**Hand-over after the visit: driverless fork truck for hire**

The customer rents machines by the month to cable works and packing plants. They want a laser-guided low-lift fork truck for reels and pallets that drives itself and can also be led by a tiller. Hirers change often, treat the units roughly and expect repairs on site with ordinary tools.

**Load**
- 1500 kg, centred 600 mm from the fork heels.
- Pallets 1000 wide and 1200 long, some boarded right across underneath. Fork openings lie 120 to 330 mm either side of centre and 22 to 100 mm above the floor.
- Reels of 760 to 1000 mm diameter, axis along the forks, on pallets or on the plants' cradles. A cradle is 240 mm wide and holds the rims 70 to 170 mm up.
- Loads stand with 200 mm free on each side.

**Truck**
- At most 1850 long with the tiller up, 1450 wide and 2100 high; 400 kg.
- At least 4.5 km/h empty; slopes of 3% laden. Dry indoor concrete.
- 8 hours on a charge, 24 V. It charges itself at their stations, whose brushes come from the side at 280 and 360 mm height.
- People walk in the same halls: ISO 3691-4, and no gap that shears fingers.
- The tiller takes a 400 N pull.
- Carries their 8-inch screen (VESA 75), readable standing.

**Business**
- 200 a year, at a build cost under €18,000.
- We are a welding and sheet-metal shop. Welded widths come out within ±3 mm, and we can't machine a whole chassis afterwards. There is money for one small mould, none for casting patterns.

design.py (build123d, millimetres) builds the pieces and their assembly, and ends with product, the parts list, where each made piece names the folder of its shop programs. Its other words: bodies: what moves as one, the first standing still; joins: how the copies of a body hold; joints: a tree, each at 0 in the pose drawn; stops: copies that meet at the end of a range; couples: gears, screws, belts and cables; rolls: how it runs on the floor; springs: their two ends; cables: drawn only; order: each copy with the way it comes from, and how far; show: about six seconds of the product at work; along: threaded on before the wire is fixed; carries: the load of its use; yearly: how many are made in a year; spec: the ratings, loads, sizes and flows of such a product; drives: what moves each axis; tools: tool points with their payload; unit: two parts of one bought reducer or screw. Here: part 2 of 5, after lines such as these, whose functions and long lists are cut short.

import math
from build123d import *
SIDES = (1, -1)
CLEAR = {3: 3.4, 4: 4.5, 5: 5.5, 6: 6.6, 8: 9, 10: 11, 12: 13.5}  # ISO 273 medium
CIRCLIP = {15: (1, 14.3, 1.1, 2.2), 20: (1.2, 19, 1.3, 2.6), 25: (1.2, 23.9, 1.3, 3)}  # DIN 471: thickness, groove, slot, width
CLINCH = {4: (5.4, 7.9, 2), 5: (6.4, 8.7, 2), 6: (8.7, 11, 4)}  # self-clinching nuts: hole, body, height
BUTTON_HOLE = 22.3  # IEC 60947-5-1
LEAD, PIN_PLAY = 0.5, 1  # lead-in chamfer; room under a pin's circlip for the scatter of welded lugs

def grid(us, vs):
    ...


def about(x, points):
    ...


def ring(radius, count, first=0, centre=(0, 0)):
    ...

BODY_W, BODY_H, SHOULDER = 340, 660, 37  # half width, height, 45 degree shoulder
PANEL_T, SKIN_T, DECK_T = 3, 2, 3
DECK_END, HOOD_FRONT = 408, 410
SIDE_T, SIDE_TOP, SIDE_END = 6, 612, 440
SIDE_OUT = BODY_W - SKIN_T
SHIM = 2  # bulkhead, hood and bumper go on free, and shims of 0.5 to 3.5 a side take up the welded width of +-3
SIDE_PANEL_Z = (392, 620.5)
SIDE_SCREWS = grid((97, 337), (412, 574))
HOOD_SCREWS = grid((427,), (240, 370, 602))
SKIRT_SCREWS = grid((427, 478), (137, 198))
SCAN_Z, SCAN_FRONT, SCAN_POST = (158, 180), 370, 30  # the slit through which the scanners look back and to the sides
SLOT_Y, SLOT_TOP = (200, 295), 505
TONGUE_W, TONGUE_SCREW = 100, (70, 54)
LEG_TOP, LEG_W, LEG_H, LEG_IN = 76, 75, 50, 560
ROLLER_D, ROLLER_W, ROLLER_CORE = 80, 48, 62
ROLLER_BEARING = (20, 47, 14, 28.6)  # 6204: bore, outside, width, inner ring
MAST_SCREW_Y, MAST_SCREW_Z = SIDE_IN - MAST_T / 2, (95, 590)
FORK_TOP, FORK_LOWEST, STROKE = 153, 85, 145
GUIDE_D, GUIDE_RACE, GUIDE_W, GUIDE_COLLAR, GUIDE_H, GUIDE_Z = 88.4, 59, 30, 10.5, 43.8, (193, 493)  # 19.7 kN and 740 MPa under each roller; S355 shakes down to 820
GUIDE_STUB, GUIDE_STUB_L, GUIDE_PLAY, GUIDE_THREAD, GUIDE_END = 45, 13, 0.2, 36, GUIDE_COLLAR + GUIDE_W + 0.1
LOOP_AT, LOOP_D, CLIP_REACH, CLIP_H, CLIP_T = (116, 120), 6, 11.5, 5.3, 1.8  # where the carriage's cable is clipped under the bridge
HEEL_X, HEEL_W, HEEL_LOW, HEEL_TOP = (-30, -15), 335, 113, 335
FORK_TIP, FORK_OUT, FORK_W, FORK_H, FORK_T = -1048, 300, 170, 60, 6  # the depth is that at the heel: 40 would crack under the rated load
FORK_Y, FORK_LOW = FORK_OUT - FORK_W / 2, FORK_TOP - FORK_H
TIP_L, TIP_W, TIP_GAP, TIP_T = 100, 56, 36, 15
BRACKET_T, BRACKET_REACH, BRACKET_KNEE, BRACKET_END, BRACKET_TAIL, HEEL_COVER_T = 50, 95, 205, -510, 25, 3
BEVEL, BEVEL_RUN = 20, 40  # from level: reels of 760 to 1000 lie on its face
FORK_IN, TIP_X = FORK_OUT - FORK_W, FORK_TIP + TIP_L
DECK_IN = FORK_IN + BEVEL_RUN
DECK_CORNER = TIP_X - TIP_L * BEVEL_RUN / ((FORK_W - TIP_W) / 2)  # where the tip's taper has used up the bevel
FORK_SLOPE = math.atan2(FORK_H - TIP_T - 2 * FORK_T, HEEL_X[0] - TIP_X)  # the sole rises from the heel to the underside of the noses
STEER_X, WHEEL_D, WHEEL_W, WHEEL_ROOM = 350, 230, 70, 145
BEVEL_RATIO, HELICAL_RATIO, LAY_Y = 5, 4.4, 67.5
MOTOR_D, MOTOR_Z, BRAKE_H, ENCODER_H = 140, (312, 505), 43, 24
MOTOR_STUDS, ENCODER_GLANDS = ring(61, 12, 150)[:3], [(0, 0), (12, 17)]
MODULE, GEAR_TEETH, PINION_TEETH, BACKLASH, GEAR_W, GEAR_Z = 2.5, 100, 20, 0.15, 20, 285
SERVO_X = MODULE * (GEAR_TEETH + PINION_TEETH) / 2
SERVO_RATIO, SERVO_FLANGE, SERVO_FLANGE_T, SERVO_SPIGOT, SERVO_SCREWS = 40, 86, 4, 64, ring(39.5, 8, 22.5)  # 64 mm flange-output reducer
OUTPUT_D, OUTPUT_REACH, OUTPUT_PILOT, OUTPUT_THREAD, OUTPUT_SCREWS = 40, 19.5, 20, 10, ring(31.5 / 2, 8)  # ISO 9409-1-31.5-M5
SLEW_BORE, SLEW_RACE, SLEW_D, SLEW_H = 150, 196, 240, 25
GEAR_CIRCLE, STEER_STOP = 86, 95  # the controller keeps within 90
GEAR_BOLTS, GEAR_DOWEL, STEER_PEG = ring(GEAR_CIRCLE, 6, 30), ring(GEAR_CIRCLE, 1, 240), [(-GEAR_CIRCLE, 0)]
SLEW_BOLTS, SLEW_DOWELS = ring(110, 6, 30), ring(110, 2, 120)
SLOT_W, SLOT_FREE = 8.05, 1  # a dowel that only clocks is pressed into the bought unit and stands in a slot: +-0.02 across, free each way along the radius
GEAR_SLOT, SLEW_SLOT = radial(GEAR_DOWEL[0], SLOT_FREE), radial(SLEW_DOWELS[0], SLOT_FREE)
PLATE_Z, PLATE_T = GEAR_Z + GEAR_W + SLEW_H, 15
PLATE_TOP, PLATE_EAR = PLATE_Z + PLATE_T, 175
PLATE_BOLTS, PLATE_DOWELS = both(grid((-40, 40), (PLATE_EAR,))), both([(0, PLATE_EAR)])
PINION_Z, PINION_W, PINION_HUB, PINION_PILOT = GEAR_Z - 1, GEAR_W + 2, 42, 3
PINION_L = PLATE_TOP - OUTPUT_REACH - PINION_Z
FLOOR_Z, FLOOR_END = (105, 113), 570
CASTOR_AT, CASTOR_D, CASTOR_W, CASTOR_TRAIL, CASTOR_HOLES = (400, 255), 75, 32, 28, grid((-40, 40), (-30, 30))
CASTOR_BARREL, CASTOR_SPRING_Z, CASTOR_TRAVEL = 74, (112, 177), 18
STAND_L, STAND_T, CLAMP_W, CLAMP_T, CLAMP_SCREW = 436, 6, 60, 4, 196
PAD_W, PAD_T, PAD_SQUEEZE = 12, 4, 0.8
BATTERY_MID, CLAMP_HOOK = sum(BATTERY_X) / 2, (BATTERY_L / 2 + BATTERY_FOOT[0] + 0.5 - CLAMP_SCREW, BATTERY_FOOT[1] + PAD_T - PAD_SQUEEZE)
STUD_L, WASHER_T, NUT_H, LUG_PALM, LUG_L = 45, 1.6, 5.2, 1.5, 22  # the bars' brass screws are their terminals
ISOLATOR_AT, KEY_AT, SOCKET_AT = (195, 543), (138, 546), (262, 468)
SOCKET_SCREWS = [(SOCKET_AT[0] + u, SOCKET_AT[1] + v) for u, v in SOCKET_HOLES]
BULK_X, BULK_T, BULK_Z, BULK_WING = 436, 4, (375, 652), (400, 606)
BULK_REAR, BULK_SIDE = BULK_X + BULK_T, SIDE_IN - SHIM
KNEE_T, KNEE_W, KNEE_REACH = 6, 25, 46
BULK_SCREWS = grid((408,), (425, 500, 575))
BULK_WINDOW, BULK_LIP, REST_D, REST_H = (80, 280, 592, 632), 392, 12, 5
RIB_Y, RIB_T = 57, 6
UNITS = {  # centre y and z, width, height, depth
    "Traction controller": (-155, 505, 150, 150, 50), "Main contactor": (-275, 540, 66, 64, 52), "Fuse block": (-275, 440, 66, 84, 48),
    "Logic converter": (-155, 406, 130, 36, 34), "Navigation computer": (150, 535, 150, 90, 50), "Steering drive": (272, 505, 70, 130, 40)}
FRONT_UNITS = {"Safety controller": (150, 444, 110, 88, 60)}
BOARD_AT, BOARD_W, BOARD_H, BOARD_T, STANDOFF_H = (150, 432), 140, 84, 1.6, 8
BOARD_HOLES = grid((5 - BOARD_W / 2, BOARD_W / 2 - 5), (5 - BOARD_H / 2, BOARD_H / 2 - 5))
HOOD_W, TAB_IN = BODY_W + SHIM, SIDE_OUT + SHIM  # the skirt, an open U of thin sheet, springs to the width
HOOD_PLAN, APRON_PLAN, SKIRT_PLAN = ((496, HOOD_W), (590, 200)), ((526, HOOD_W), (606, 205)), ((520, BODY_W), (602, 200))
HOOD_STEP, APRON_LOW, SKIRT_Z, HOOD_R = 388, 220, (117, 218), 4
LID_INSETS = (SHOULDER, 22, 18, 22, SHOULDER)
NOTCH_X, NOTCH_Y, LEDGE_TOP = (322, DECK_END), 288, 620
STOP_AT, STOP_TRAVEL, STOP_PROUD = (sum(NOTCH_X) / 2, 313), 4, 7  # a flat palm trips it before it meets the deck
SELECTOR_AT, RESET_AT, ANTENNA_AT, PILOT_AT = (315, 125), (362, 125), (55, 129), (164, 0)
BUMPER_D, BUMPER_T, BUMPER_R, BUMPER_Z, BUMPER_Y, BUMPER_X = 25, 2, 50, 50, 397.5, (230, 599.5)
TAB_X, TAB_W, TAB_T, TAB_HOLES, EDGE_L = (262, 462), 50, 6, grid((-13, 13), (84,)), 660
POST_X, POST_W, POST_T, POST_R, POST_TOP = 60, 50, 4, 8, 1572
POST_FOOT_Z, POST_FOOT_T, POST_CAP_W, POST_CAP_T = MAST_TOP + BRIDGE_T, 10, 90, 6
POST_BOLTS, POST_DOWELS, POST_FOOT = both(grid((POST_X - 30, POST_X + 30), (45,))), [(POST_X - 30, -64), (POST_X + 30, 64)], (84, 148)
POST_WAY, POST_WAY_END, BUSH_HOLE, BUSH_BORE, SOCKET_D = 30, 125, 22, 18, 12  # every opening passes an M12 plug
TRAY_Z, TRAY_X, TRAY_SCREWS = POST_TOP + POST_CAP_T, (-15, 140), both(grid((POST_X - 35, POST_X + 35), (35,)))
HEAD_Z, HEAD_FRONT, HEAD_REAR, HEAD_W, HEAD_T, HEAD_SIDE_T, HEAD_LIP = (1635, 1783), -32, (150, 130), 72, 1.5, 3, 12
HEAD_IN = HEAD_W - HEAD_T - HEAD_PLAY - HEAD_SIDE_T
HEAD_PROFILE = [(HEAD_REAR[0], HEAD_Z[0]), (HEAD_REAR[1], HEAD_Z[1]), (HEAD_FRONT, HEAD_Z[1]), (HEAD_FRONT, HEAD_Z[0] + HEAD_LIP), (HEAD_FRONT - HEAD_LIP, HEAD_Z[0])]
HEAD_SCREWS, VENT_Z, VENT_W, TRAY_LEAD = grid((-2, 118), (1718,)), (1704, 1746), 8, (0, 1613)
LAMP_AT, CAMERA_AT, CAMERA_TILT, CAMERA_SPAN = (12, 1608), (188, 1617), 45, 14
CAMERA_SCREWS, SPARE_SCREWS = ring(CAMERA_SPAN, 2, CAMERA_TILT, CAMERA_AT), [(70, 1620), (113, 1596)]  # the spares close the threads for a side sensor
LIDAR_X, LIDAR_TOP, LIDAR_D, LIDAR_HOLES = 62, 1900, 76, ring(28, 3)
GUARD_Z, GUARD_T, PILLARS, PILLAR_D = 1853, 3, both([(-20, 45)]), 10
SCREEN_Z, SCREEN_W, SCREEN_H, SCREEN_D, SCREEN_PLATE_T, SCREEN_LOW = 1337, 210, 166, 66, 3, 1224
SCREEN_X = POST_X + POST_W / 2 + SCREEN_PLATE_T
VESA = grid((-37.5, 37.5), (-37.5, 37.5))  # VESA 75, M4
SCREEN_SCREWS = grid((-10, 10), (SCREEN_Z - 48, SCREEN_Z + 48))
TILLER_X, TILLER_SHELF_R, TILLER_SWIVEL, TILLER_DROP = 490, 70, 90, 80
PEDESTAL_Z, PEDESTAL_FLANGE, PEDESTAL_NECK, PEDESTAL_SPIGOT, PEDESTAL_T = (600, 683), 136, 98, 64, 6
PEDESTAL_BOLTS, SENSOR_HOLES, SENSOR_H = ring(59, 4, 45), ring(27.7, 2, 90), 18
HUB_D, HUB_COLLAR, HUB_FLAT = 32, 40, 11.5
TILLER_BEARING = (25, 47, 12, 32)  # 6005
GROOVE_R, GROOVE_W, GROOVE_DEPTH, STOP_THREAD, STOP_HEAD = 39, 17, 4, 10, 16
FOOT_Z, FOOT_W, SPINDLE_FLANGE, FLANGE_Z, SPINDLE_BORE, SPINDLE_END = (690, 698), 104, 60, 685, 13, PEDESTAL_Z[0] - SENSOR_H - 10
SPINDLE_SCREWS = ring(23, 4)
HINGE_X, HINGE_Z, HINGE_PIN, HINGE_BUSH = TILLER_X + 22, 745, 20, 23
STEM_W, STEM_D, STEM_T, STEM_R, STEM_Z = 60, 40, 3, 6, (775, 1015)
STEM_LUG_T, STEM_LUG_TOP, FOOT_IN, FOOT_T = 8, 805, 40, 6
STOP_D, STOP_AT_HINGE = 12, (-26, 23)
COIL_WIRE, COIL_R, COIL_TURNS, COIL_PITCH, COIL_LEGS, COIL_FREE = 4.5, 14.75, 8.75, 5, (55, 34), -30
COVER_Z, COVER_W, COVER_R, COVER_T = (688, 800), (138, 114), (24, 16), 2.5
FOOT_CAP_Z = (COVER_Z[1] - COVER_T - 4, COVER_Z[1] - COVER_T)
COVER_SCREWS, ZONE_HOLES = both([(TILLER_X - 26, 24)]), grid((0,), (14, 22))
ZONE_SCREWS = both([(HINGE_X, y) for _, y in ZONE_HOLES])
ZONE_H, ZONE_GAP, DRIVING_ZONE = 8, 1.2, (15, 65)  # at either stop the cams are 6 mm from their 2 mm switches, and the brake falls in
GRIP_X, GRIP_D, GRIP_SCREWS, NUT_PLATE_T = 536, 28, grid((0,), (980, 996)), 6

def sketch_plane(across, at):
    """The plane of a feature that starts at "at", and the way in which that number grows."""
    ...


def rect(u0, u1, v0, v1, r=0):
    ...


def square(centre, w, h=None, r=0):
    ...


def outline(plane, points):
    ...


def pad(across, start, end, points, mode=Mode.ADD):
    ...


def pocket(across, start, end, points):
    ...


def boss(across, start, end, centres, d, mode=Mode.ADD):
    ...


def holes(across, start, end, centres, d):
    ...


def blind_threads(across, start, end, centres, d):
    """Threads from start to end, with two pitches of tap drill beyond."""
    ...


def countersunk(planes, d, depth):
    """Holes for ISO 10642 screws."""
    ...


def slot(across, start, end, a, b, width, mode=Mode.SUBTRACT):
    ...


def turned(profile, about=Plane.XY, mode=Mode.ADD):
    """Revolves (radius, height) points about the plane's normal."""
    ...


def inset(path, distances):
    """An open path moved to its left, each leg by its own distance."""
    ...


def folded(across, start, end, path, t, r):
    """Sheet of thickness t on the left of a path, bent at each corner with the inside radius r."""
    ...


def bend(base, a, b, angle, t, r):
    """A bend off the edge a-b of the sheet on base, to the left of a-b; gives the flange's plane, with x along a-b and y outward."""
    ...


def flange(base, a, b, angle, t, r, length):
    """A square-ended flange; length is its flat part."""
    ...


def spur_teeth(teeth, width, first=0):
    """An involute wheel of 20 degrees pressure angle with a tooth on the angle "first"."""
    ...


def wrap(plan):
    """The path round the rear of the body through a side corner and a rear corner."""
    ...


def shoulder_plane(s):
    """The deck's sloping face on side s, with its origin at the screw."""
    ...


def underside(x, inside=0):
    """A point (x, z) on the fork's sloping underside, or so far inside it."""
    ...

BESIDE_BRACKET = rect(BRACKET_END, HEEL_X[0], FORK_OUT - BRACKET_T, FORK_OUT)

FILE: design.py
def make_fork_nose():
    with BuildPart() as nose:
        pad("z", -TIP_T / 2, TIP_T / 2, [(FORK_TIP, FORK_Y + TIP_GAP / 2), (TIP_X, FORK_Y + TIP_GAP / 2), (TIP_X, FORK_OUT), (FORK_TIP, FORK_Y + TIP_W / 2)])
    return nose.part


def make_inner_nose():
    with BuildPart() as nose:
        pad("z", -TIP_T / 2, TIP_T / 2, [(FORK_TIP, FORK_Y - TIP_GAP / 2), (TIP_X, FORK_Y - TIP_GAP / 2), (TIP_X, DECK_IN), (DECK_CORNER, DECK_IN), (FORK_TIP, FORK_Y - TIP_W / 2)])
    return nose.part


def make_fork_rail():
    """Stands between deck and sole, from the bracket's tail to the nose."""
    top, tail = FORK_TOP - FORK_T, BRACKET_END - BRACKET_TAIL
    with BuildPart() as rail:
        pad("y", -FORK_T / 2, FORK_T / 2, [(tail, top), (TIP_X, top), underside(TIP_X, FORK_T), underside(tail, FORK_T)])
    return rail.part


WEB_Y = FORK_IN + FORK_T * math.sin(math.radians(BEVEL))  # the web stands under the bevel's lower edge
WEB_TOP, BEVEL_W = FORK_TOP - FORK_T - (DECK_IN - WEB_Y) * math.tan(math.radians(BEVEL)), (DECK_IN - WEB_Y) / math.cos(math.radians(BEVEL))


def make_fork_bevel():
    """The slope on which a reel's flanges rest; y = 0 is its edge at the deck, and both its seams are dressed."""
    with BuildPart() as bevel:
        pad("z", -FORK_T / 2, FORK_T / 2, [(HEEL_X[0], 0), (DECK_CORNER + 8, 0), (DECK_CORNER + 8, -3), (TIP_X, -BEVEL_W), (HEEL_X[0], -BEVEL_W)])
    return bevel.part


def make_fork_web():
    with BuildPart() as web:
        pad("y", -FORK_T / 2, FORK_T / 2, [(HEEL_X[0], WEB_TOP), (TIP_X, WEB_TOP), underside(TIP_X), underside(HEEL_X[0])])
    return web.part


def make_fork_sole():
    with BuildPart() as sole:
        pad("z", -FORK_T / 2, FORK_T / 2, rect(HEEL_X[0] - (HEEL_X[0] - TIP_X) / math.cos(FORK_SLOPE), HEEL_X[0], WEB_Y + FORK_T, FORK_OUT))  # up the slope to the noses, under which its end takes a fillet
        pocket("z", -FORK_T / 2, FORK_T / 2, BESIDE_BRACKET)
    return sole.part


# Steering
def make_drive_plate():
    half = [(-128, 55, 40), (-58, PLATE_EAR + 21, 15), (58, PLATE_EAR + 21, 15), (125, 70, 40), (SERVO_X + 50, 44, 25)]
    sweep = STEER_STOP + math.degrees(math.asin(STOP_HEAD / 2 / GEAR_CIRCLE))
    with BuildPart() as plate:
        pad("z", 0, PLATE_T, half + [(x, -y, r) for x, y, r in half[::-1]])
        holes("z", 0, PLATE_T, [(0, 0)], SLEW_BORE + 2)
        with BuildSketch() as way:  # the head of the steering's stop screw runs here
            Circle(SLEW_RACE / 2 + 1)
            Polygon((0, 0), *[ring(SLEW_D, 1, a)[0] for a in (sweep - 180, 0, 180 - sweep)], align=None, mode=Mode.SUBTRACT)
        extrude(way.sketch, amount=PLATE_T, dir=(0, 0, 1), mode=Mode.SUBTRACT)
        holes("z", 0, PLATE_T, SLEW_BOLTS, CLEAR[8])
        holes("z", 0, PLATE_T, PLATE_BOLTS, CLEAR[12])
        holes("z", 0, PLATE_T, SLEW_DOWELS[1:] + PLATE_DOWELS, 8)  # the dowel nearer the pinion places the slewing ring
        slot("z", 0, PLATE_T, *SLEW_SLOT, SLOT_W)
        holes("z", 0, PLATE_T, [(SERVO_X, 0)], SERVO_SPIGOT)
        holes("z", 0, PLATE_T, about(SERVO_X, SERVO_SCREWS), 4)
    return plate.part


def make_ring_gear():
    with BuildPart() as gear:
        spur_teeth(GEAR_TEETH, GEAR_W, 180 / GEAR_TEETH)
        turned([(0, 0), (SLEW_BORE / 2 + 1, 0), (SLEW_BORE / 2, 1), (SLEW_BORE / 2, GEAR_W - 1), (SLEW_BORE / 2 + 1, GEAR_W), (0, GEAR_W)], mode=Mode.SUBTRACT)
        holes("z", 0, GEAR_W, GEAR_BOLTS, CLEAR[8])
        slot("z", 0, GEAR_W, *GEAR_SLOT, SLOT_W)  # the gear housing's spigot centres the gear
    return gear.part


def pinion_hub():
    """The profile above the teeth; its pilot enters the reducer's output flange."""
    hub, pilot, top = PINION_HUB / 2, OUTPUT_PILOT / 2 - 0.015, PINION_L + PINION_PILOT
    return [(hub, PINION_W), (hub, PINION_L - LEAD), (hub - LEAD, PINION_L), (pilot, PINION_L), (pilot, top - LEAD), (pilot - LEAD, top), (0, top)]


def make_pinion():
    with BuildPart() as pinion:
        spur_teeth(PINION_TEETH, PINION_W)
        turned([(0, PINION_W), *pinion_hub()])
        holes("z", 0, PINION_L, OUTPUT_SCREWS, CLEAR[5])
    return pinion.part


# Control bulkhead
def unit_holes(name):
    _, _, w, h, _ = (UNITS | FRONT_UNITS)[name]
    return grid((5 - w / 2, w / 2 - 5), (6 - h / 2, h / 2 - 6) if h > 70 else (0,))


UNIT_SCREWS, FRONT_UNIT_SCREWS = ([(y + u, z + v) for name, (y, z, *_) in units.items() for u, v in unit_holes(name)] for units in (UNITS, FRONT_UNITS))
BOARD_SCREWS = [(BOARD_AT[0] + u, BOARD_AT[1] + v) for u, v in BOARD_HOLES]


def make_bulkhead():
    web, t, lip = Plane.YZ.offset(BULK_X), BULK_T, NOTCH_Y - 4
    side, low, top, (z0, z1) = BULK_SIDE - 2 * t, BULK_Z[0] + 2 * t, BULK_Z[1] - 2 * t, BULK_WING
    half = [(side - 8, low), (side - 8, z0), (side, z0), (side, z1), (side - 8, z1), (side - 8, z1 + 20), (lip + 16, top - 4), (lip, top)]
    with BuildPart() as bulkhead:
        pad(web, 0, t, half + [(-y, z) for y, z in half[::-1]])
        flange(web, (side, z1), (side, z0), -90, t, t, 38)
        flange(web, (-side, z0), (-side, z1), -90, t, t, 38)
        flange(web, (-lip, top), (lip, top), -90, t, t, BULK_X - t - BULK_LIP)
        flange(web, (side - 8, low), (8 - side, low), 90, t, t, 20)
        for s in SIDES:
            holes("y", s * BULK_SIDE, s * (BULK_SIDE - t), BULK_SCREWS, CLINCH[6][0])
            pocket(web, 0, t, rect(s * BULK_WINDOW[0], s * BULK_WINDOW[1], *BULK_WINDOW[2:], 12))
        pocket(web, 0, t, rect(-38, 38, 545, BULK_WINDOW[3], 12))
        holes(web, 0, t, UNIT_SCREWS + FRONT_UNIT_SCREWS, 4)
        holes(web, 0, t, BOARD_SCREWS, 3)
    return bulkhead.part


def make_bulkhead_knee():
    """Carries the top flange round to a wing, so that the tiller's push passes the web beside the window; its corners clear the bends."""
    half, x, relief = KNEE_REACH / math.sqrt(2), BULK_X, BULK_T + 1
    with BuildPart() as knee:
        pad("z", -KNEE_T, 0, [(x - KNEE_W, -half), (x - relief, -half), (x, relief - half), (x, half - relief), (x - relief, half), (x - KNEE_W, half)])
    return knee.part


def shim_plate(points, screws):
    with BuildPart() as shim:
        pad("y", 0, SHIM, points)
        holes("y", 0, SHIM, screws, CLEAR[8])
    return shim.part


def make_bulkhead_shim():
    x = BULK_SCREWS[0][0]
    return shim_plate(rect(x - 14, x + 14, BULK_WING[0], BULK_WING[1] + 10, 3), BULK_SCREWS)


def make_bulkhead_rib():
    low, top = BULK_Z[0] + 12, BULK_Z[1]
    with BuildPart() as rib:
        pad("y", 0, RIB_T, [(BULK_REAR, low), (BULK_REAR + 20, low), (BULK_REAR + 32, top - 75, 30), (TILLER_X + 28, top - 12), (TILLER_X + 28, top), (BULK_REAR, top)])
    return rib.part


def make_tiller_shelf():
    r = TILLER_SHELF_R
    with BuildPart() as shelf:
        pad("z", BULK_Z[1], BODY_H, rect(HOOD_FRONT, TILLER_X, -r, r))
        boss("z", BULK_Z[1], BODY_H, [(TILLER_X, 0)], 2 * r)
        holes("z", BULK_Z[1], BODY_H, [(TILLER_X, 0)], PEDESTAL_SPIGOT + 0.4)
        holes("z", BULK_Z[1], BODY_H, [(TILLER_X + u, v) for u, v in PEDESTAL_BOLTS], 6)
    return shelf.part


def make_io_board():
    with BuildPart() as board:
        pad("z", 0, BOARD_T, square((0, 0), BOARD_W, BOARD_H))
        holes("z", 0, BOARD_T, BOARD_HOLES, 3.2)
    return board.part


# Tiller
def pedestal_profile():
    (low, top), (_, outside, width, _) = PEDESTAL_Z, TILLER_BEARING
    seat, spigot, rim, neck = outside / 2 - 0.007, PEDESTAL_SPIGOT / 2, PEDESTAL_FLANGE / 2, PEDESTAL_NECK / 2
    return [(seat + LEAD, low), (spigot - LEAD, low), (spigot, low + LEAD), (spigot, BODY_H), (rim, BODY_H), (rim, BODY_H + PEDESTAL_T - 1), (rim - 1, BODY_H + PEDESTAL_T), (neck, BODY_H + PEDESTAL_T), (neck, top - 1), (neck - 1, top),
            (seat + LEAD, top), (seat, top - LEAD), (seat, top - width), (seat - 2.5, top - width), (seat - 2.5, low + width), (seat, low + width), (seat, low + LEAD)]


GROOVE_SWEEP = TILLER_SWIVEL - math.degrees((GROOVE_W - STOP_HEAD) / 2 / GROOVE_R)


def make_pedestal():
    low, top = PEDESTAL_Z
    with BuildPart() as pedestal:
        turned(pedestal_profile())
        holes("z", BODY_H, BODY_H + PEDESTAL_T, PEDESTAL_BOLTS, CLEAR[6])
        blind_threads("z", low, low + 9, SENSOR_HOLES, 4)
        with BuildSketch(Plane.XY.offset(top)):  # the head of the swivel's stop screw runs here
            SlotArc(CenterArc((0, 0), GROOVE_R, 180 - GROOVE_SWEEP, 2 * GROOVE_SWEEP), GROOVE_W)
        extrude(amount=GROOVE_DEPTH, dir=(0, 0, -1), mode=Mode.SUBTRACT)
    return pedestal.part


def spindle_profile():
    bore, _, _, collar = TILLER_BEARING
    _, groove, width, _ = CIRCLIP[bore]
    r, hole, z, top = bore / 2, SPINDLE_BORE / 2, PEDESTAL_Z[0] - 0.1, FOOT_Z[1]
    return [(hole + 1, SPINDLE_END), (r - 1, SPINDLE_END), (r - 0.03, SPINDLE_END + 1), (r - 0.03, z - width), (groove / 2, z - width), (groove / 2, z), (r + 0.005, z), (r + 0.005, PEDESTAL_Z[1]), (collar / 2 - 0.1, PEDESTAL_Z[1]),
            (collar / 2 - 0.1, FLANGE_Z), (SPINDLE_FLANGE / 2, FLANGE_Z), (SPINDLE_FLANGE / 2, FOOT_Z[0]), (r - 0.03, FOOT_Z[0]), (r - 0.03, top - LEAD), (r - 0.03 - LEAD, top), (hole + 1, top), (hole, top - 1), (hole, SPINDLE_END + 1)]


def make_spindle():  # k5 seats for 6005 bearings
    with BuildPart() as spindle:
        turned(spindle_profile())
        pocket("z", SPINDLE_END, PEDESTAL_Z[0] - SENSOR_H, rect(HUB_FLAT, HUB_COLLAR, -HUB_D, HUB_D))  # the set screw of the sensor's hub bears on this
        countersunk([Plane((*p, FLANGE_Z), z_dir=(0, 0, -1)) for p in SPINDLE_SCREWS], 5, FOOT_Z[0] - FLANGE_Z)
    return spindle.part


STOP_BAR = (HINGE_X + STOP_AT_HINGE[0], HINGE_Z + STOP_AT_HINGE[1])


def make_foot_plate():
    with BuildPart() as plate:
        pad("z", *FOOT_Z, square((TILLER_X, 0), FOOT_W, r=8))
        holes("z", *FOOT_Z, [(TILLER_X, 0)], TILLER_BEARING[0])
        holes("z", *FOOT_Z, [(TILLER_X + u, v) for u, v in SPINDLE_SCREWS], 5)
        holes("z", *FOOT_Z, [(TILLER_X - GROOVE_R, 0)], STOP_THREAD)
        holes("z", *FOOT_Z, ZONE_SCREWS, 3)
    return plate.part


def make_foot_cheek():
    x, top = TILLER_X, FOOT_CAP_Z[0]
    with BuildPart() as cheek:
        pad("y", 0, FOOT_T, [(x - 32, FOOT_Z[1]), (x + 46, FOOT_Z[1]), (x + 46, HINGE_Z + 18, 15), (x + 2, top, 5), (x - 32, top)])
        holes("y", 0, FOOT_T, [(HINGE_X, HINGE_Z)], HINGE_PIN)
        holes("y", 0, FOOT_T, [STOP_BAR], STOP_D + 0.3)
    return cheek.part


def make_foot_cap():
    with BuildPart() as cap:
        pad("z", *FOOT_CAP_Z, rect(TILLER_X - 40, TILLER_X - 8, -FOOT_IN - 3, FOOT_IN + 3, 6))
        holes("z", *FOOT_CAP_Z, COVER_SCREWS, 4)
    return cap.part


def make_stop_bar():
    with BuildPart() as bar:
        boss("y", -FOOT_IN - FOOT_T, FOOT_IN + FOOT_T, [(0, 0)], STOP_D)
    return bar.part


def make_stem():
    with BuildPart() as stem:
        pad("z", *STEM_Z, square((HINGE_X, 0), STEM_D, STEM_W, STEM_R))
        pocket("z", *STEM_Z, square((HINGE_X, 0), STEM_D - 2 * STEM_T, STEM_W - 2 * STEM_T, STEM_R - STEM_T))
        holes("x", HINGE_X, HINGE_X + STEM_D, GRIP_SCREWS, CLEAR[6])
    return stem.part


def make_stem_nut_plate():
    wall = HINGE_X + STEM_D / 2 - STEM_T
    with BuildPart() as plate:
        pad("x", wall - NUT_PLATE_T, wall, rect(-12, 12, GRIP_SCREWS[0][1] - 12, STEM_Z[1] - 4, 3))
        holes("x", wall - NUT_PLATE_T, wall, GRIP_SCREWS, 6)
    return plate.part


def make_stem_lug():
    """About the hinge. Its front edge meets the stop bar upright, its toe when the tiller is right down; its cam covers a zone switch between."""
    half = STEM_D / 2
    toe = math.degrees(math.atan2(*STOP_AT_HINGE[::-1]) + math.asin(STOP_D / 2 / math.hypot(*STOP_AT_HINGE))) + TILLER_DROP
    with BuildPart() as lug:
        pad("y", 0, STEM_LUG_T, rect(-half, half, 0, STEM_LUG_TOP - HINGE_Z))
        boss("y", 0, STEM_LUG_T, [(0, 0)], STEM_D)
        pad("y", 0, STEM_LUG_T, [(0, 0), (*ring(42, 1, toe)[0], 3), (*ring(42, 1, toe + 20)[0], 3), ring(half, 1, toe + 75)[0]])
        with BuildSketch(sketch_plane("y", 0)[0]):
            Circle(HINGE_Z - FOOT_Z[1] - ZONE_H - ZONE_GAP)
            Polygon((0, 0), *[ring(100, 1, 270 + a)[0] for a in DRIVING_ZONE], align=None, mode=Mode.INTERSECT)
        extrude(amount=STEM_LUG_T, dir=(0, 1, 0))
        holes("y", 0, STEM_LUG_T, [(0, 0)], HINGE_BUSH)
    return lug.part


def make_tiller_spring():
    """About the hinge, with its axis along y: one leg stands up in the stem, the other lies under the stop bar."""
    y = COIL_TURNS * COIL_PITCH / 2
    with BuildPart() as spring:
        with BuildLine() as wire:
            coil = Helix(COIL_PITCH, 2 * y, COIL_R, mode=Mode.PRIVATE).moved(Plane((0, y, 0), (-1, 0, 0), (0, -1, 0)).location)
            add(coil)
        with BuildSketch(Plane(coil @ 0, z_dir=coil % 0)):
            Circle(COIL_WIRE / 2)
        sweep(path=wire.line, is_frenet=True)
        for end, way, length in ((0, (0, 0, 1), COIL_LEGS[0]), (1, (-1, 0, 0), COIL_LEGS[1])):
            extrude(spring.faces().filter_by(GeomType.PLANE).sort_by_distance(coil @ end)[0], amount=length, dir=way)
    return spring.part


def cover_body(wall):
    """The foot cover's outside, or with a wall the room in it."""
    with BuildPart() as body:
        taper = (COVER_W[0] - COVER_W[1]) / (COVER_Z[1] - COVER_Z[0])
        loft([outline(Plane.XY.offset(COVER_Z[0]), square((0, 0), COVER_W[0] - 2 * wall, r=COVER_R[0] - wall)).face(),
              outline(Plane.XY.offset(COVER_Z[1] - wall), square((0, 0), COVER_W[1] - 2 * wall + taper * wall, r=COVER_R[1] - wall)).face()], ruled=True)
        fillet(body.edges().group_by(Axis.Z)[-1], 5 - wall)
    return body.part


def cover_slot():
    """The way of the stem through the cover's top and back."""
    low, wide = HINGE_Z - 24, STEM_W / 2 + STEM_LUG_T + 2
    with BuildPart() as way:
        loft([outline(Plane.XY.offset(z), rect(HINGE_X - TILLER_X - STEM_D / 2 - grow - 2, COVER_W[0], -wide - grow, wide + grow, 2)).face() for z, grow in ((low, 0), (COVER_Z[1] + 1, 1.5))], ruled=True)
    return way.part


def make_foot_cover():
    with BuildPart() as cover:
        add(cover_body(0))
        add(cover_body(COVER_T), mode=Mode.SUBTRACT)
        add(cover_slot(), mode=Mode.SUBTRACT)
        holes("z", FOOT_CAP_Z[1], COVER_Z[1], [(x - TILLER_X, y) for x, y in COVER_SCREWS], CLEAR[4])
    return cover.part


# Covers
BODY_PROFILE = [(BODY_W, BODY_H - SHOULDER), (BODY_W - SHOULDER, BODY_H), (SHOULDER - BODY_W, BODY_H), (-BODY_W, BODY_H - SHOULDER)]
FRONT_SCREWS = grid((MAST_SCREW_Y, -MAST_SCREW_Y), MAST_SCREW_Z) + [(s * TONGUE_SCREW[0], TONGUE_SCREW[1]) for s in SIDES]

def make_front_panel():
    low = LEG_TOP + 2
    half = [(TONGUE_W, TONGUE_SCREW[1] - 14, 5), (TONGUE_W, low, 5), (SLOT_Y[0], low, 3), (SLOT_Y[0], SLOT_TOP, 5), (SLOT_Y[1], SLOT_TOP, 5), (SLOT_Y[1], low, 3), (BODY_W, low, 3), *BODY_PROFILE[:2]]
    with BuildPart() as panel:
        pad("x", 0, PANEL_T, half + [(-p[0], *p[1:]) for p in half[::-1]])
        holes("x", 0, PANEL_T, FRONT_SCREWS, CLEAR[6])
    return panel.part


def make_deck():
    with BuildPart() as deck:
        folded("x", PANEL_T, DECK_END, BODY_PROFILE, DECK_T, DECK_T)
        pocket("z", SIDE_TOP, BODY_H, rect(PANEL_T, POST_X + POST_W / 2 + 1, -POST_W / 2 - 1, POST_W / 2 + 1))
        for s in SIDES:
            pocket("z", SIDE_TOP, BODY_H, rect(*NOTCH_X, s * NOTCH_Y, s * BODY_W))
            slot(shoulder_plane(s), 0, -DECK_T, (0, -1.5), (0, 1.5), CLEAR[6])
        holes("z", BODY_H - DECK_T, BODY_H, [SELECTOR_AT, RESET_AT], BUTTON_HOLE)
        holes("z", BODY_H - DECK_T, BODY_H, [ANTENNA_AT, PILOT_AT], 12.2)
    return deck.part


def make_stop_ledge():
    """The floor and walls of a notch in the deck; x = 0 at the button."""
    floor, t = Plane.XY.offset(LEDGE_TOP - SKIN_T), SKIN_T
    x, y0, y1, high = (NOTCH_X[1] - NOTCH_X[0]) / 2 - 2 * t, NOTCH_Y + 2 * t, SIDE_OUT, BODY_H - LEDGE_TOP - t
    wall = [(0, 0), (y1 - y0, 0), (y1 - y0, high - SHOULDER + t), (BODY_W - SHOULDER - y0, high), (0, high)]
    with BuildPart() as ledge:
        pad(floor, 0, t, rect(-x, x, y0, y1))
        flange(floor, (x, y0), (-x, y0), 90, t, t, high)
        pad(bend(floor, (-x, y0), (-x, y1), 90, t, t), 0, t, wall)
        pad(bend(floor, (x, y1), (x, y0), 90, t, t), 0, t, [(y1 - y0 - u, v) for u, v in wall])
        holes(floor, 0, t, [(0, STOP_AT[1])], BUTTON_HOLE)
    return ledge.part


def side_panel(controls):
    with BuildPart() as panel:
        pad("y", 0, SKIN_T, rect(PANEL_T, DECK_END, *SIDE_PANEL_Z, 2))
        holes("y", 0, SKIN_T, SIDE_SCREWS, CLEAR[6])
        if controls:
            holes("y", 0, SKIN_T, [KEY_AT, ISOLATOR_AT], BUTTON_HOLE)
            pocket("y", 0, SKIN_T, square(SOCKET_AT, 55, r=3))
            holes("y", 0, SKIN_T, SOCKET_SCREWS, CLINCH[4][0])
    return panel.part


def make_near_panel():
    return side_panel(True)


def make_far_panel():
    return side_panel(False)


def wrapped(plan, low, top, screws):
    with BuildPart() as sheet:
        folded("z", low, top, wrap(plan), SKIN_T, HOOD_R)
        holes("y", -HOOD_W, HOOD_W, [p for p in screws if low < p[1] < top], CLEAR[6])
    return sheet.part


def make_hood():
    return wrapped(HOOD_PLAN, HOOD_STEP, BODY_H - SHOULDER - SKIN_T / math.sqrt(2), HOOD_SCREWS)


def make_apron():
    return wrapped(APRON_PLAN, APRON_LOW, HOOD_STEP, HOOD_SCREWS)


def make_skirt():
    with BuildPart() as skirt:
        add(wrapped(SKIRT_PLAN, *SKIRT_Z, SKIRT_SCREWS))
        for s in SIDES:
            pocket("z", *SCAN_Z, rect(HOOD_FRONT, SKIRT_PLAN[1][0], s * SCAN_POST, s * BODY_W))
    return skirt.part


def make_hood_ledge():
    outer, inner = inset(wrap(APRON_PLAN), [SKIN_T] * 5), inset(wrap(HOOD_PLAN), [14] * 5)
    front = lambda p: (SIDE_END + 6, p[1])
    with BuildPart() as ledge:
        pad("z", HOOD_STEP - SKIN_T, HOOD_STEP, [front(outer[0]), *[(*p, HOOD_R) for p in outer[1:-1]], front(outer[-1]), front(inner[-1]), *inner[-2:0:-1], front(inner[0])])
    return ledge.part


def make_hood_lid():
    top, t, eaves = Plane.XY.offset(BODY_H - SKIN_T), SKIN_T, wrap(HOOD_PLAN)
    angles = [math.degrees(math.atan2(SHOULDER, run)) for run in LID_INSETS]
    flat = inset(eaves, [run + 2 * t * math.tan(math.radians(a / 2)) for run, a in zip(LID_INSETS, angles)])
    relief = [1.2 * (0 < n < len(angles)) for n in range(len(flat))]  # the corners are welded and dressed
    toward = lambda n, m: tuple(Vector(flat[n]) + (Vector(flat[m]) - Vector(flat[n])).normalized() * relief[n])[:2]
    edges = [(toward(k, k + 1), toward(k + 1, k)) for k in range(len(angles))]
    with BuildPart() as lid:
        pad(top, 0, t, [p for edge in edges for p in edge])
        for k, (angle, (a, b)) in enumerate(zip(angles, edges)):
            facet = bend(top, b, a, -angle, t, t)
            left, right = (facet.to_local_coords(Vector(*eaves[n], BODY_H - SHOULDER)) for n in (k + 1, k))
            pad(facet, 0, t, [(0, 0), (math.dist(a, b), 0), (right.X - relief[k], right.Y), (left.X + relief[k + 1], left.Y)])
        slot(top, 0, t, (HOOD_FRONT, 0), (TILLER_X, 0), 2 * TILLER_SHELF_R + 2)
    return lid.part


def make_hood_shim():
    return shim_plate(rect(HOOD_FRONT + 2, SIDE_END, APRON_LOW + 6, SIDE_TOP + 2, 3), HOOD_SCREWS)


def make_bumper():
    x0, x1 = BUMPER_X
    with BuildPart() as hoop:
        with BuildLine(Plane.XY.offset(BUMPER_Z)) as path:
            FilletPolyline((x0, -BUMPER_Y), (x1, -BUMPER_Y), (x1, BUMPER_Y), (x0, BUMPER_Y), radius=BUMPER_R)
        with BuildSketch(Plane((x0, -BUMPER_Y, BUMPER_Z), z_dir=(1, 0, 0))):
            Circle(BUMPER_D / 2)
            Circle(BUMPER_D / 2 - BUMPER_T, mode=Mode.SUBTRACT)
        sweep(path=path.line)
    return hoop.part


def make_bumper_tab():
    low, bolt = BUMPER_Z - TAB_T / 2, TAB_HOLES[0][1]
    with BuildPart() as tab:
        folded("x", -TAB_W / 2, TAB_W / 2, [(TAB_IN, bolt + 14), (TAB_IN, low), (BUMPER_Y - BUMPER_D / 2, low)], TAB_T, 2.5 * TAB_T)
        holes("y", TAB_IN, TAB_IN + TAB_T, TAB_HOLES, CLEAR[6])
    return tab.part


def make_tab_shim():
    return shim_plate(square((0, TAB_HOLES[0][1]), TAB_W, 28, 3), TAB_HOLES)


# Post and head
def make_post():
    low, rear = POST_FOOT_Z + POST_FOOT_T, POST_X + POST_W
    with BuildPart() as post:
        pad("z", low, POST_TOP, square((POST_X, 0), POST_W, r=POST_R))
        pocket("z", low, POST_TOP, square((POST_X, 0), POST_W - 2 * POST_T, r=POST_R - POST_T))
        holes("x", POST_X, rear, [(0, SCREEN_Z)], BUSH_HOLE)
        holes("x", POST_X, rear, SCREEN_SCREWS, 4)
    return post.part


def make_post_foot():
    z = (POST_FOOT_Z, POST_FOOT_Z + POST_FOOT_T)
    with BuildPart() as foot:
        pad("z", *z, square((POST_X, 0), *POST_FOOT, 8))
        holes("z", *z, [(POST_X, 0)], POST_WAY)
        holes("z", *z, POST_BOLTS, CLEAR[10])
        holes("z", *z, POST_DOWELS, 8.1)
    return foot.part


def make_post_cap():
    with BuildPart() as cap:
        pad("z", POST_TOP, TRAY_Z, square((POST_X, 0), POST_CAP_W, r=6))
        holes("z", POST_TOP, TRAY_Z, [(POST_X, 0)], 38)
        holes("z", POST_TOP, TRAY_Z, TRAY_SCREWS, 6)
    return cap.part


def make_post_filler():
    with BuildPart() as filler:
        pad("z", BODY_H - DECK_T, BODY_H, rect(PANEL_T + 0.5, POST_X - POST_W / 2, -POST_W / 2, POST_W / 2))
    return filler.part


def make_head_tray():
    top = HEAD_Z[0] - 3
    with BuildPart() as tray:
        folded("y", -HEAD_IN, HEAD_IN, [(TRAY_X[0], top), (TRAY_X[0], TRAY_Z), (TRAY_X[1], TRAY_Z), (TRAY_X[1], top)], SKIN_T, SKIN_T)
        holes("z", TRAY_Z, TRAY_Z + SKIN_T, [(POST_X, 0)], 38)
        holes("z", TRAY_Z, TRAY_Z + SKIN_T, TRAY_SCREWS, CLEAR[6])
        holes("x", TRAY_X[1], TRAY_X[1] - SKIN_T, [TRAY_LEAD], BUSH_HOLE)
    return tray.part


def make_head_side():
    x, z = CAMERA_AT
    eaves, top = HEAD_Z[0] - 3, HEAD_SCREWS[0][1] + 12
    with BuildPart() as side:
        pad("y", 0, HEAD_SIDE_T, [(TRAY_X[0], TRAY_Z), (x - 12, TRAY_Z, 8), (x + 30, z + 6, 8), (x + 10, z + 28, 8), (x - 18, eaves), (TRAY_X[1] - 4, eaves), (TRAY_X[1] - 12, top, 5), (TRAY_X[0], top, 5)])
        pocket("y", 0, HEAD_SIDE_T, rect(22, 104, eaves + 22, top))
        holes("y", 0, HEAD_SIDE_T, HEAD_SCREWS, CLINCH[5][0])
        holes("y", 0, HEAD_SIDE_T, [LAMP_AT], BUTTON_HOLE)
        holes("y", 0, HEAD_SIDE_T, CAMERA_SCREWS, CLEAR[5])
        holes("y", 0, HEAD_SIDE_T, SPARE_SCREWS, 5)
    return side.part


def make_head_shell():
    y, top = HEAD_W - HEAD_T, (HEAD_Z[1] - HEAD_T, HEAD_Z[1])
    with BuildPart() as shell:
        folded("y", -y, y, HEAD_PROFILE, HEAD_T, HEAD_T)
        for v in (-28, 0, 28):
            slot("x", HEAD_FRONT, HEAD_FRONT + HEAD_T, (v, VENT_Z[0]), (v, VENT_Z[1]), VENT_W)
        holes("z", *top, [(LIDAR_X + u, v) for u, v in LIDAR_HOLES] + PILLARS, CLEAR[4])
        holes("z", *top, [(LIDAR_X, 0)], 24)
    return shell.part


def make_head_cheek():
    with BuildPart() as cheek:
        pad("y", 0, HEAD_T, [HEAD_PROFILE[0], *[(*p, 2 * HEAD_T) for p in HEAD_PROFILE[1:3]], (*HEAD_PROFILE[3], HEAD_T), HEAD_PROFILE[4]])
        holes("y", 0, HEAD_T, HEAD_SCREWS, CLEAR[5])
        holes("y", 0, HEAD_T, [(14, 1760)], 12)
        for x in (50, 70, 90):
            slot("y", 0, HEAD_T, (x, VENT_Z[0]), (x, VENT_Z[1] - 8), VENT_W - 3)
    return cheek.part


def make_guard_pillar():
    length = GUARD_Z - HEAD_Z[1]
    with BuildPart() as pillar:
        boss("z", 0, length, [(0, 0)], PILLAR_D)
        blind_threads("z", 0, 10, [(0, 0)], 4)
        blind_threads("z", length, length - 10, [(0, 0)], 4)
    return pillar.part


def make_lidar_guard():
    with BuildPart() as guard:
        pad("z", GUARD_Z, GUARD_Z + GUARD_T, rect(HEAD_FRONT, LIDAR_X + 54, -55, 55, 8))
        holes("z", GUARD_Z, GUARD_Z + GUARD_T, [(LIDAR_X, 0)], 66)
        holes("z", GUARD_Z, GUARD_Z + GUARD_T, PILLARS, CLEAR[4])
    return guard.part


def make_screen_bracket():
    back, t = Plane.YZ.offset(SCREEN_X - SCREEN_PLATE_T), SCREEN_PLATE_T
    y, low, step, top, depth = 74, SCREEN_LOW + 2 * t, SCREEN_Z - SCREEN_H / 2 - 1, SCREEN_Z + 62, 41
    with BuildPart() as bracket:
        pad(back, 0, t, [(-y, low), (y, low), (y, step), (52, step), (52, top, 6), (-52, top, 6), (-52, step), (-y, step)])
        for a, b in (((y, step), (y, low)), ((y, low), (-y, low)), ((-y, low), (-y, step))):
            flange(back, a, b, 90, t, t, depth)
        holes(back, 0, t, [(u, SCREEN_Z + v) for u, v in VESA], CLEAR[4])
        holes(back, 0, t, SCREEN_SCREWS, CLEAR[4])
        holes(back, 0, t, [(0, SCREEN_Z)], BUSH_HOLE + 5)
    return bracket.part


# Standard parts
CAP_HEAD = {3: (5.5, 2.5), 4: (7, 3), 5: (8.5, 4), 6: (10, 5), 8: (13, 6), 10: (16, 8), 12: (18, 10)}  # head, key
BUTTON_HEAD = {3: (5.7, 2), 4: (7.6, 2.5), 5: (9.5, 3), 6: (10.5, 4), 8: (14, 5)}


def make_screw(standard, d, length):
    r, shank = d / 2, [(0, -length), (d / 2 - 0.1 * d, -length), (d / 2, 0.1 * d - length)]
    head, key = CAP_HEAD[d] if standard == "ISO4762" else BUTTON_HEAD[d]
    crown = {"ISO4762": [(r, 0), (head / 2, 0), (head / 2, 0.9 * d), (head / 2 - 0.1 * d, d), (0, d)],
             "ISO7380": [(r, 0), (head / 2, 0), (head / 2, 0.08 * d), (0.4 * head, 0.36 * d), (0.62 * key, 0.55 * d), (0, 0.55 * d)],
             "ISO10642": [(r, -0.62 * d), (1.115 * d, 0), (0, 0)]}[standard]
    with BuildPart() as screw:
        turned(shank + crown)
        pocket("z", crown[-1][1], crown[-1][1] - 0.35 * d, ring(key / math.sqrt(3), 6))
    return screw.part


def make_ring(bore, d, width):
    with BuildPart() as part:
        turned(rect(bore / 2, d / 2, 0, width))
    return part.part


def make_clinch_nut(d):
    shank, body, high = CLINCH[d]
    with BuildPart() as nut:
        turned([(d / 2, -0.9), (shank / 2, -0.9), (shank / 2, 0), (body / 2, 0), (body / 2, high), (d / 2, high)])
    return nut.part


def make_nut():
    with BuildPart() as nut:
        pad("z", 0, NUT_H, ring(10 / math.sqrt(3), 6))
        holes("z", 0, NUT_H, [(0, 0)], 6)
    return nut.part


def make_set_screw(d, length):
    with BuildPart() as screw:
        boss("z", -length, 0, [(0, 0)], d)
        chamfer(screw.edges().filter_by(GeomType.CIRCLE), d / 10)
        pocket("z", 0, -0.6 * d, ring(d / 2 / math.sqrt(3), 6))
    return screw.part


def make_cable_lug():
    with BuildPart() as lug:
        slot("z", 0, LUG_PALM, (0, 0), (6, 0), 12, Mode.ADD)
        boss("x", 8, LUG_L, [(0, 3.5)], 6.5)
        holes("z", 0, LUG_PALM, [(0, 0)], 6.5)
    return lug.part


def make_dowel(d, length):
    with BuildPart() as dowel:
        boss("z", 0, length, [(0, 0)], d)
        chamfer(dowel.edges().filter_by(GeomType.CIRCLE), d / 10)
    return dowel.part


CIRCLIP_LUGS = {15: (3.6, 3.4, 3.3, 1.7), 20: (4, 4, 3.6, 2), 25: (4.4, 4, 4.2, 2)}  # height, width, gap, plier hole


def make_circlip(d):
    (t, groove, _, width), (high, wide, gap, eye) = CIRCLIP[d], CIRCLIP_LUGS[d]
    r, across = groove / 2, (gap + wide) / 2
    with BuildPart() as clip:
        boss("z", 0, t, [(0, 0.2 * width)], groove + 1.6 * width)
        pad("z", 0, t, rect(-gap / 2 - wide, gap / 2 + wide, -r - high, -0.6 * r))
        boss("z", 0, t, [(0, 0)], groove + 2 * high, Mode.INTERSECT)
        holes("z", 0, t, [(0, 0)], groove)
        pocket("z", 0, t, rect(-gap / 2, gap / 2, -d, 0))
        holes("z", 0, t, grid((-across, across), (-math.sqrt((r + high - eye) ** 2 - across ** 2),)), eye)
    return clip.part


def make_bearing_ring(bearing, inner):
    bore, outside, width, race = bearing
    return make_ring(bore, race, width) if inner else make_ring(race + 0.1, outside, width)


def make_tiller_bush():
    with BuildPart() as bush:
        turned([(HINGE_PIN / 2, 1.5), (15, 1.5), (15, 0), (HINGE_BUSH / 2, 0), (HINGE_BUSH / 2, -STEM_LUG_T), (HINGE_PIN / 2, -STEM_LUG_T)])
    return bush.part


def make_standoff():
    with BuildPart() as standoff:
        pad("z", 0, STANDOFF_H, ring(5.5 / math.sqrt(3), 6))
        boss("z", 0, -6, [(0, 0)], 3)
        holes("z", STANDOFF_H, 2, [(0, 0)], 3)
    return standoff.part


def make_cable_bush():
    with BuildPart() as bush:
        turned([(BUSH_BORE / 2, 4), (BUSH_HOLE / 2 + 1.5, 4), (BUSH_HOLE / 2 + 1.5, 0), (BUSH_HOLE / 2 + 0.045, 0), (BUSH_HOLE / 2 + 0.045, -5), (BUSH_BORE / 2, -5)])
    return bush.part


def make_cable_entry(s, leads):
    """A split rubber insert that fills a window and grips each cable."""
    (y0, y1), (z0, z1) = sorted(s * y for y in BULK_WINDOW[:2]), BULK_WINDOW[2:]
    window = lambda grow: rect(y0 - grow, y1 + grow, z0 - grow, z1 + grow, 12 + grow)
    with BuildPart() as entry:
        pad("x", BULK_X, BULK_REAR, window(0))
        for face, way in ((BULK_X, -1), (BULK_REAR, 1)):
            pad("x", face, face + 1.5 * way, window(1))
        for y, z, d in leads:
            holes("x", BULK_X - 1.5, BULK_REAR + 1.5, [(y, z)], d)
    return entry.part


def make_round_grommet(d, t):
    r = d / 2
    with BuildPart() as grommet:
        turned([(r - 3, -1.5), (r + 1, -1.5), (r + 1, 0), (r, 0), (r, t), (r + 1, t), (r + 1, t + 1.5), (r - 3, t + 1.5)])
    return grommet.part


def make_clamp_pad():
    web, high = CLAMP_HOOK
    with BuildPart() as strip:
        pad("z", high - PAD_T, high, square((0, web - 5 - PAD_W / 2), CLAMP_W - 4, PAD_W))
    return strip.part


def make_deck_rest():
    with BuildPart() as rest:
        turned([(0, 0), (REST_D / 2, 0), (REST_D / 2, -REST_H, 2), (0, -REST_H)])
    return rest.part


def make_cable_clip():
    """The cable runs along y over x = 0."""
    with BuildPart() as clip:
        boss("y", -6, 6, [(0, CLIP_H)], 2 * CLIP_H)
        pad("z", 0, CLIP_T, [(0, -6), (CLIP_REACH + 6, -6, 4), (CLIP_REACH + 6, 6, 4), (0, 6)])
        holes("y", -6, 6, [(0, CLIP_H)], LOOP_D)
        holes("z", 0, CLIP_T, [(CLIP_REACH, 0)], 5.3)
    return clip.part


def make_tube_plug():
    with BuildPart() as plug:
        turned([(0, 4), (BUMPER_D / 2, 4, 3), (BUMPER_D / 2, 0), (BUMPER_D / 2 - BUMPER_T + 0.3, 0), (BUMPER_D / 2 - BUMPER_T + 0.3, -10), (BUMPER_D / 2 - BUMPER_T - 1, -12), (0, -12)])
    return plug.part


# Wheels and rollers
def make_roller_core():
    seat, width = ROLLER_BEARING[1] / 2 - 0.007, ROLLER_BEARING[2]
    half = [(ROLLER_CORE / 2, ROLLER_W / 2), (seat, ROLLER_W / 2), (seat, ROLLER_W / 2 - width), (seat - 3, ROLLER_W / 2 - width)]
    with BuildPart() as core:
        turned(half + [(r, -z) for r, z in half[::-1]])
    return core.part


def make_tread(bore, d, width):
    with BuildPart() as tread:
        turned([(bore / 2, -width / 2), (d / 2, -width / 2, 3), (d / 2, width / 2, 3), (bore / 2, width / 2)])
    return tread.part


def make_castor_plate():
    z, cap, r = FLOOR_Z[0], CASTOR_SPRING_Z[1], CASTOR_BARREL / 2
    with BuildPart() as plate:
        pad("z", z - 5, z, square((0, 0), 100, 80, 8))
        turned([(0, z), (r, z), (r, cap + 8, 3), (0, cap + 8)])
        turned([(0, z - 5), (r - 4, z - 5), (r - 4, cap), (10.1, cap), (10.1, cap + 8), (0, cap + 8)], mode=Mode.SUBTRACT)
        holes("z", z - 5, z, CASTOR_HOLES, CLEAR[8])
    return plate.part


def make_castor_plunger():
    """Carries the swivel; its head and its shoulder meet the barrel's cap."""
    z, (seat, cap), r = FLOOR_Z[0] - 12, CASTOR_SPRING_Z, CASTOR_BARREL / 2 - 4.1
    with BuildPart() as plunger:
        turned([(0, z - 12), (14, z - 12), (14, z - 8.2), (8, z - 8.2), (8, z), (r, z), (r, seat), (14, seat), (14, cap - CASTOR_TRAVEL), (10, cap - CASTOR_TRAVEL), (10, cap + 8), (15, cap + 8), (15, cap + 13), (0, cap + 13)])
    return plunger.part


def make_castor_fork():
    top, axle, gap = FLOOR_Z[0] - 12.1, (CASTOR_TRAIL, CASTOR_D / 2), CASTOR_W / 2 + 0.5
    with BuildPart() as fork:
        boss("z", top - 8, top, [(0, 0)], 64)
        holes("z", top - 8, top, [(0, 0)], 16.2)
        for s in SIDES:
            pad("y", s * gap, s * (gap + 4), [(-24, top - 8), (24, top - 8), (axle[0] + 16, axle[1] - 14, 10), (axle[0] - 10, axle[1] - 14, 10)])
        boss("y", -gap - 6, gap + 6, [axle], 12)
    return fork.part


def make_castor_wheel():
    with BuildPart() as wheel:
        add(make_tread(12.1, CASTOR_D, CASTOR_W))
    return wheel.part


def make_guide_hub():
    """z = 0 is the arm's face. The stub is welded in from behind, before roller and cap go on."""
    stub, race, near = GUIDE_STUB / 2 - 0.03, GUIDE_RACE / 2, GUIDE_COLLAR - 0.1
    with BuildPart() as hub:
        turned([(0, -GUIDE_STUB_L), (stub - 1, -GUIDE_STUB_L), (stub, 1 - GUIDE_STUB_L), (stub, 0), (race + 2, 0), (race + 2, near), (race, near), (race, GUIDE_END), (0, GUIDE_END)])
        holes("z", GUIDE_COLLAR, GUIDE_END, [(0, 0)], GUIDE_THREAD)
    return hub.part


def make_guide_cap():
    """Keeps the roller on; its crown is the side roller, which runs on the channel's web."""
    r, rim, low = GUIDE_THREAD / 2, GUIDE_RACE / 2 + 2, GUIDE_COLLAR + 6
    with BuildPart() as cap:
        turned([(0, low), (r, low), (r, GUIDE_END), (rim, GUIDE_END), (rim, GUIDE_END + 1), (8, GUIDE_END + 1), (6, GUIDE_H), (0, GUIDE_H)])
    return cap.part


# Drive unit, about the steering axis
AXLE = Plane((0, 0, WHEEL_D / 2), (1, 0, 0), (0, 1, 0))
LAYSHAFT = Plane.XY.shift_origin((0, LAY_Y, 0))
HELICAL_Z, LAY_BEARING_Z, ROTOR_BEARING_Z, STATOR_Z = (246, 266), (190, 226), (296, 489), (345, 470)


def make_gear_housing():
    axle, flange_z = [(0, WHEEL_D / 2)], GEAR_Z - 15
    with BuildPart() as housing:
        turned([(0, 34), (36, 34), (36, 42), (80, 42, 4), (80, 104, 8), (32, 104), (32, 120, 3), (0, 120)], AXLE)
        pad("z", 150, 240, rect(-44, 44, 42, 102, 10))
        slot("z", 238, flange_z + 6, (0, 0), (0, LAY_Y), 126, Mode.ADD)
        boss("z", flange_z, GEAR_Z, [(0, 0)], 200)
        boss("z", GEAR_Z, MOTOR_Z[0], [(0, 0)], SLEW_BORE - 0.06)
        turned([(0, 34), (25, 34), (25, 42), (31, 42), (31, 60), (70, 60), (70, 98), (23.5, 98), (23.5, 114), (0, 114)], AXLE, Mode.SUBTRACT)
        turned([(0, 155), (15, 155), (15, LAY_BEARING_Z[0]), (20, LAY_BEARING_Z[0]), (20, LAY_BEARING_Z[1] + 12), (15, LAY_BEARING_Z[1] + 12), (15, 243), (58, 243), (58, 268), (0, 268)], LAYSHAFT, Mode.SUBTRACT)
        turned([(0, 243), (17, 243), (17, ROTOR_BEARING_Z[0]), (23.5, ROTOR_BEARING_Z[0]), (23.5, MOTOR_Z[0]), (0, MOTOR_Z[0])], mode=Mode.SUBTRACT)
        holes("z", flange_z, GEAR_Z, GEAR_BOLTS + GEAR_DOWEL, 8)
        boss("y", 104, 108, ring(68, 8, 22.5, axle[0]), 11)
    return housing.part


def make_wheel_shaft():
    """With the crown wheel as its pitch cone."""
    cone = lambda r: (r, LAY_Y + r / BEVEL_RATIO + 0.5)
    with BuildPart() as shaft:
        turned([(0, -10), (15, -10), (15, 18), (45, 18), (45, 28), (14.97, 28), (14.97, 82), (45, 82), cone(45), cone(65), (65, 90), (14, 94), (14, 98), (9.97, 98), (9.97, 113), (0, 113)], AXLE)
    return shaft.part


def make_wheel_rim():
    w = WHEEL_W / 2
    with BuildPart() as rim:
        turned([(15, 6), (80, 6, 4), (82, -w), (90, -w), (90, w), (82, w), (80, 18), (15, 18)], AXLE)
        for centre in ring(34, 5, 90, (0, WHEEL_D / 2)):
            pad("y", 6, -2, ring(9, 6, 0, centre))
    return rim.part


def make_layshaft():
    """With the bevel pinion and the helical wheel as their pitch surfaces."""
    wheel = LAY_Y * HELICAL_RATIO / (1 + HELICAL_RATIO) - 0.3
    with BuildPart() as shaft:
        turned([(0, 160), (9, 160), (13, 180), (13, LAY_BEARING_Z[0] - 0.1), (8.47, LAY_BEARING_Z[0] - 0.1), (8.47, LAY_BEARING_Z[1] + 12.1), (12, LAY_BEARING_Z[1] + 12.1), (12, HELICAL_Z[0]), (wheel, HELICAL_Z[0]), (wheel, HELICAL_Z[1]), (0, HELICAL_Z[1])], LAYSHAFT)
    return shaft.part


def make_motor_housing():
    (low, top), r = MOTOR_Z, MOTOR_D / 2
    with BuildPart() as housing:
        turned([(20, low), (r, low), (r, top, 3), (10.5, top), (10.5, ROTOR_BEARING_Z[1] + 14), (23.5, ROTOR_BEARING_Z[1] + 14), (23.5, ROTOR_BEARING_Z[1]), (r - 6, ROTOR_BEARING_Z[1]), (r - 6, low + 10), (20, low + 10)])
        for z in range(STATOR_Z[0], STATOR_Z[1], 14):
            turned(rect(r - 3, r, z, z + 7), mode=Mode.SUBTRACT)
        boss("z", top, top + 14, MOTOR_STUDS, 13)
    return housing.part


def make_motor_rotor():
    pinion, top = LAY_Y / (1 + HELICAL_RATIO) - 0.3, MOTOR_Z[1] + BRAKE_H + ENCODER_H - 4
    with BuildPart() as rotor:
        turned([(0, HELICAL_Z[0]), (pinion, HELICAL_Z[0]), (pinion, ROTOR_BEARING_Z[0] - 0.1), (9.97, ROTOR_BEARING_Z[0] - 0.1), (9.97, MOTOR_Z[0] - 1.9), (13, MOTOR_Z[0] - 1.9), (13, STATOR_Z[0]), (40, STATOR_Z[0]), (40, STATOR_Z[1]), (9.97, STATOR_Z[1]),
                (9.97, MOTOR_Z[1] + 0.2), (38, MOTOR_Z[1] + 0.2), (38, MOTOR_Z[1] + 7), (9.5, MOTOR_Z[1] + 7), (9.5, top - 18), (5, top - 18), (5, top), (0, top)])
    return rotor.part


def make_brake():
    z = MOTOR_Z[1]
    with BuildPart() as brake:
        turned([(17, z + 7.2), (51.5, z + 7.2), (51.5, z + 13), (50, z + 13), (50, z + 14), (51.5, z + 14), (51.5, z + BRAKE_H, 2), (17, z + BRAKE_H)])
        boss("z", z, z + 7.2, ring(45, 3), 9)
        boss("z", z + BRAKE_H, z + BRAKE_H + 5, ring(45, 3) + ring(41, 1, 180), 9)
    return brake.part


def make_encoder():
    z = MOTOR_Z[1] + BRAKE_H
    with BuildPart() as encoder:
        turned([(5.1, z + 3), (11, z + 3), (11, z), (29, z), (29, z + ENCODER_H, 3), (0, z + ENCODER_H), (0, z + ENCODER_H - 3), (5.1, z + ENCODER_H - 3)])
        boss("z", z + ENCODER_H, z + ENCODER_H + 5, ENCODER_GLANDS, 12)
    return encoder.part


def make_slewing_inner():
    r = SLEW_RACE / 2 - 0.05
    with BuildPart() as inner:
        turned([(SLEW_BORE / 2, 0), (r, 0), (r, 9.5), (r - 3, 12.5), (r, 15.5), (r, SLEW_H - 1), (SLEW_BORE / 2, SLEW_H - 1)])
        holes("z", 0, SLEW_H, GEAR_BOLTS, CLEAR[8])
        holes("z", SLEW_H - 9.5, SLEW_H, GEAR_BOLTS, 14)
        holes("z", 0, SLEW_H, STEER_PEG, STOP_THREAD)
    return inner.part


def make_slewing_outer():
    r = SLEW_RACE / 2 + 0.05
    with BuildPart() as outer:
        turned([(r, 1), (SLEW_D / 2, 1), (SLEW_D / 2, SLEW_H), (r, SLEW_H), (r, 15.4), (r - 2.9, 12.5), (r, 9.6)])
        holes("z", 1, SLEW_H, SLEW_BOLTS, 8)
        holes("z", SLEW_H - 12, SLEW_H, SLEW_DOWELS, 8)
    return outer.part


# Steering servo, z = 0 on its flange
REDUCER_H, SERVO_H, SERVO_GLAND = 80, 190, (10, 18)
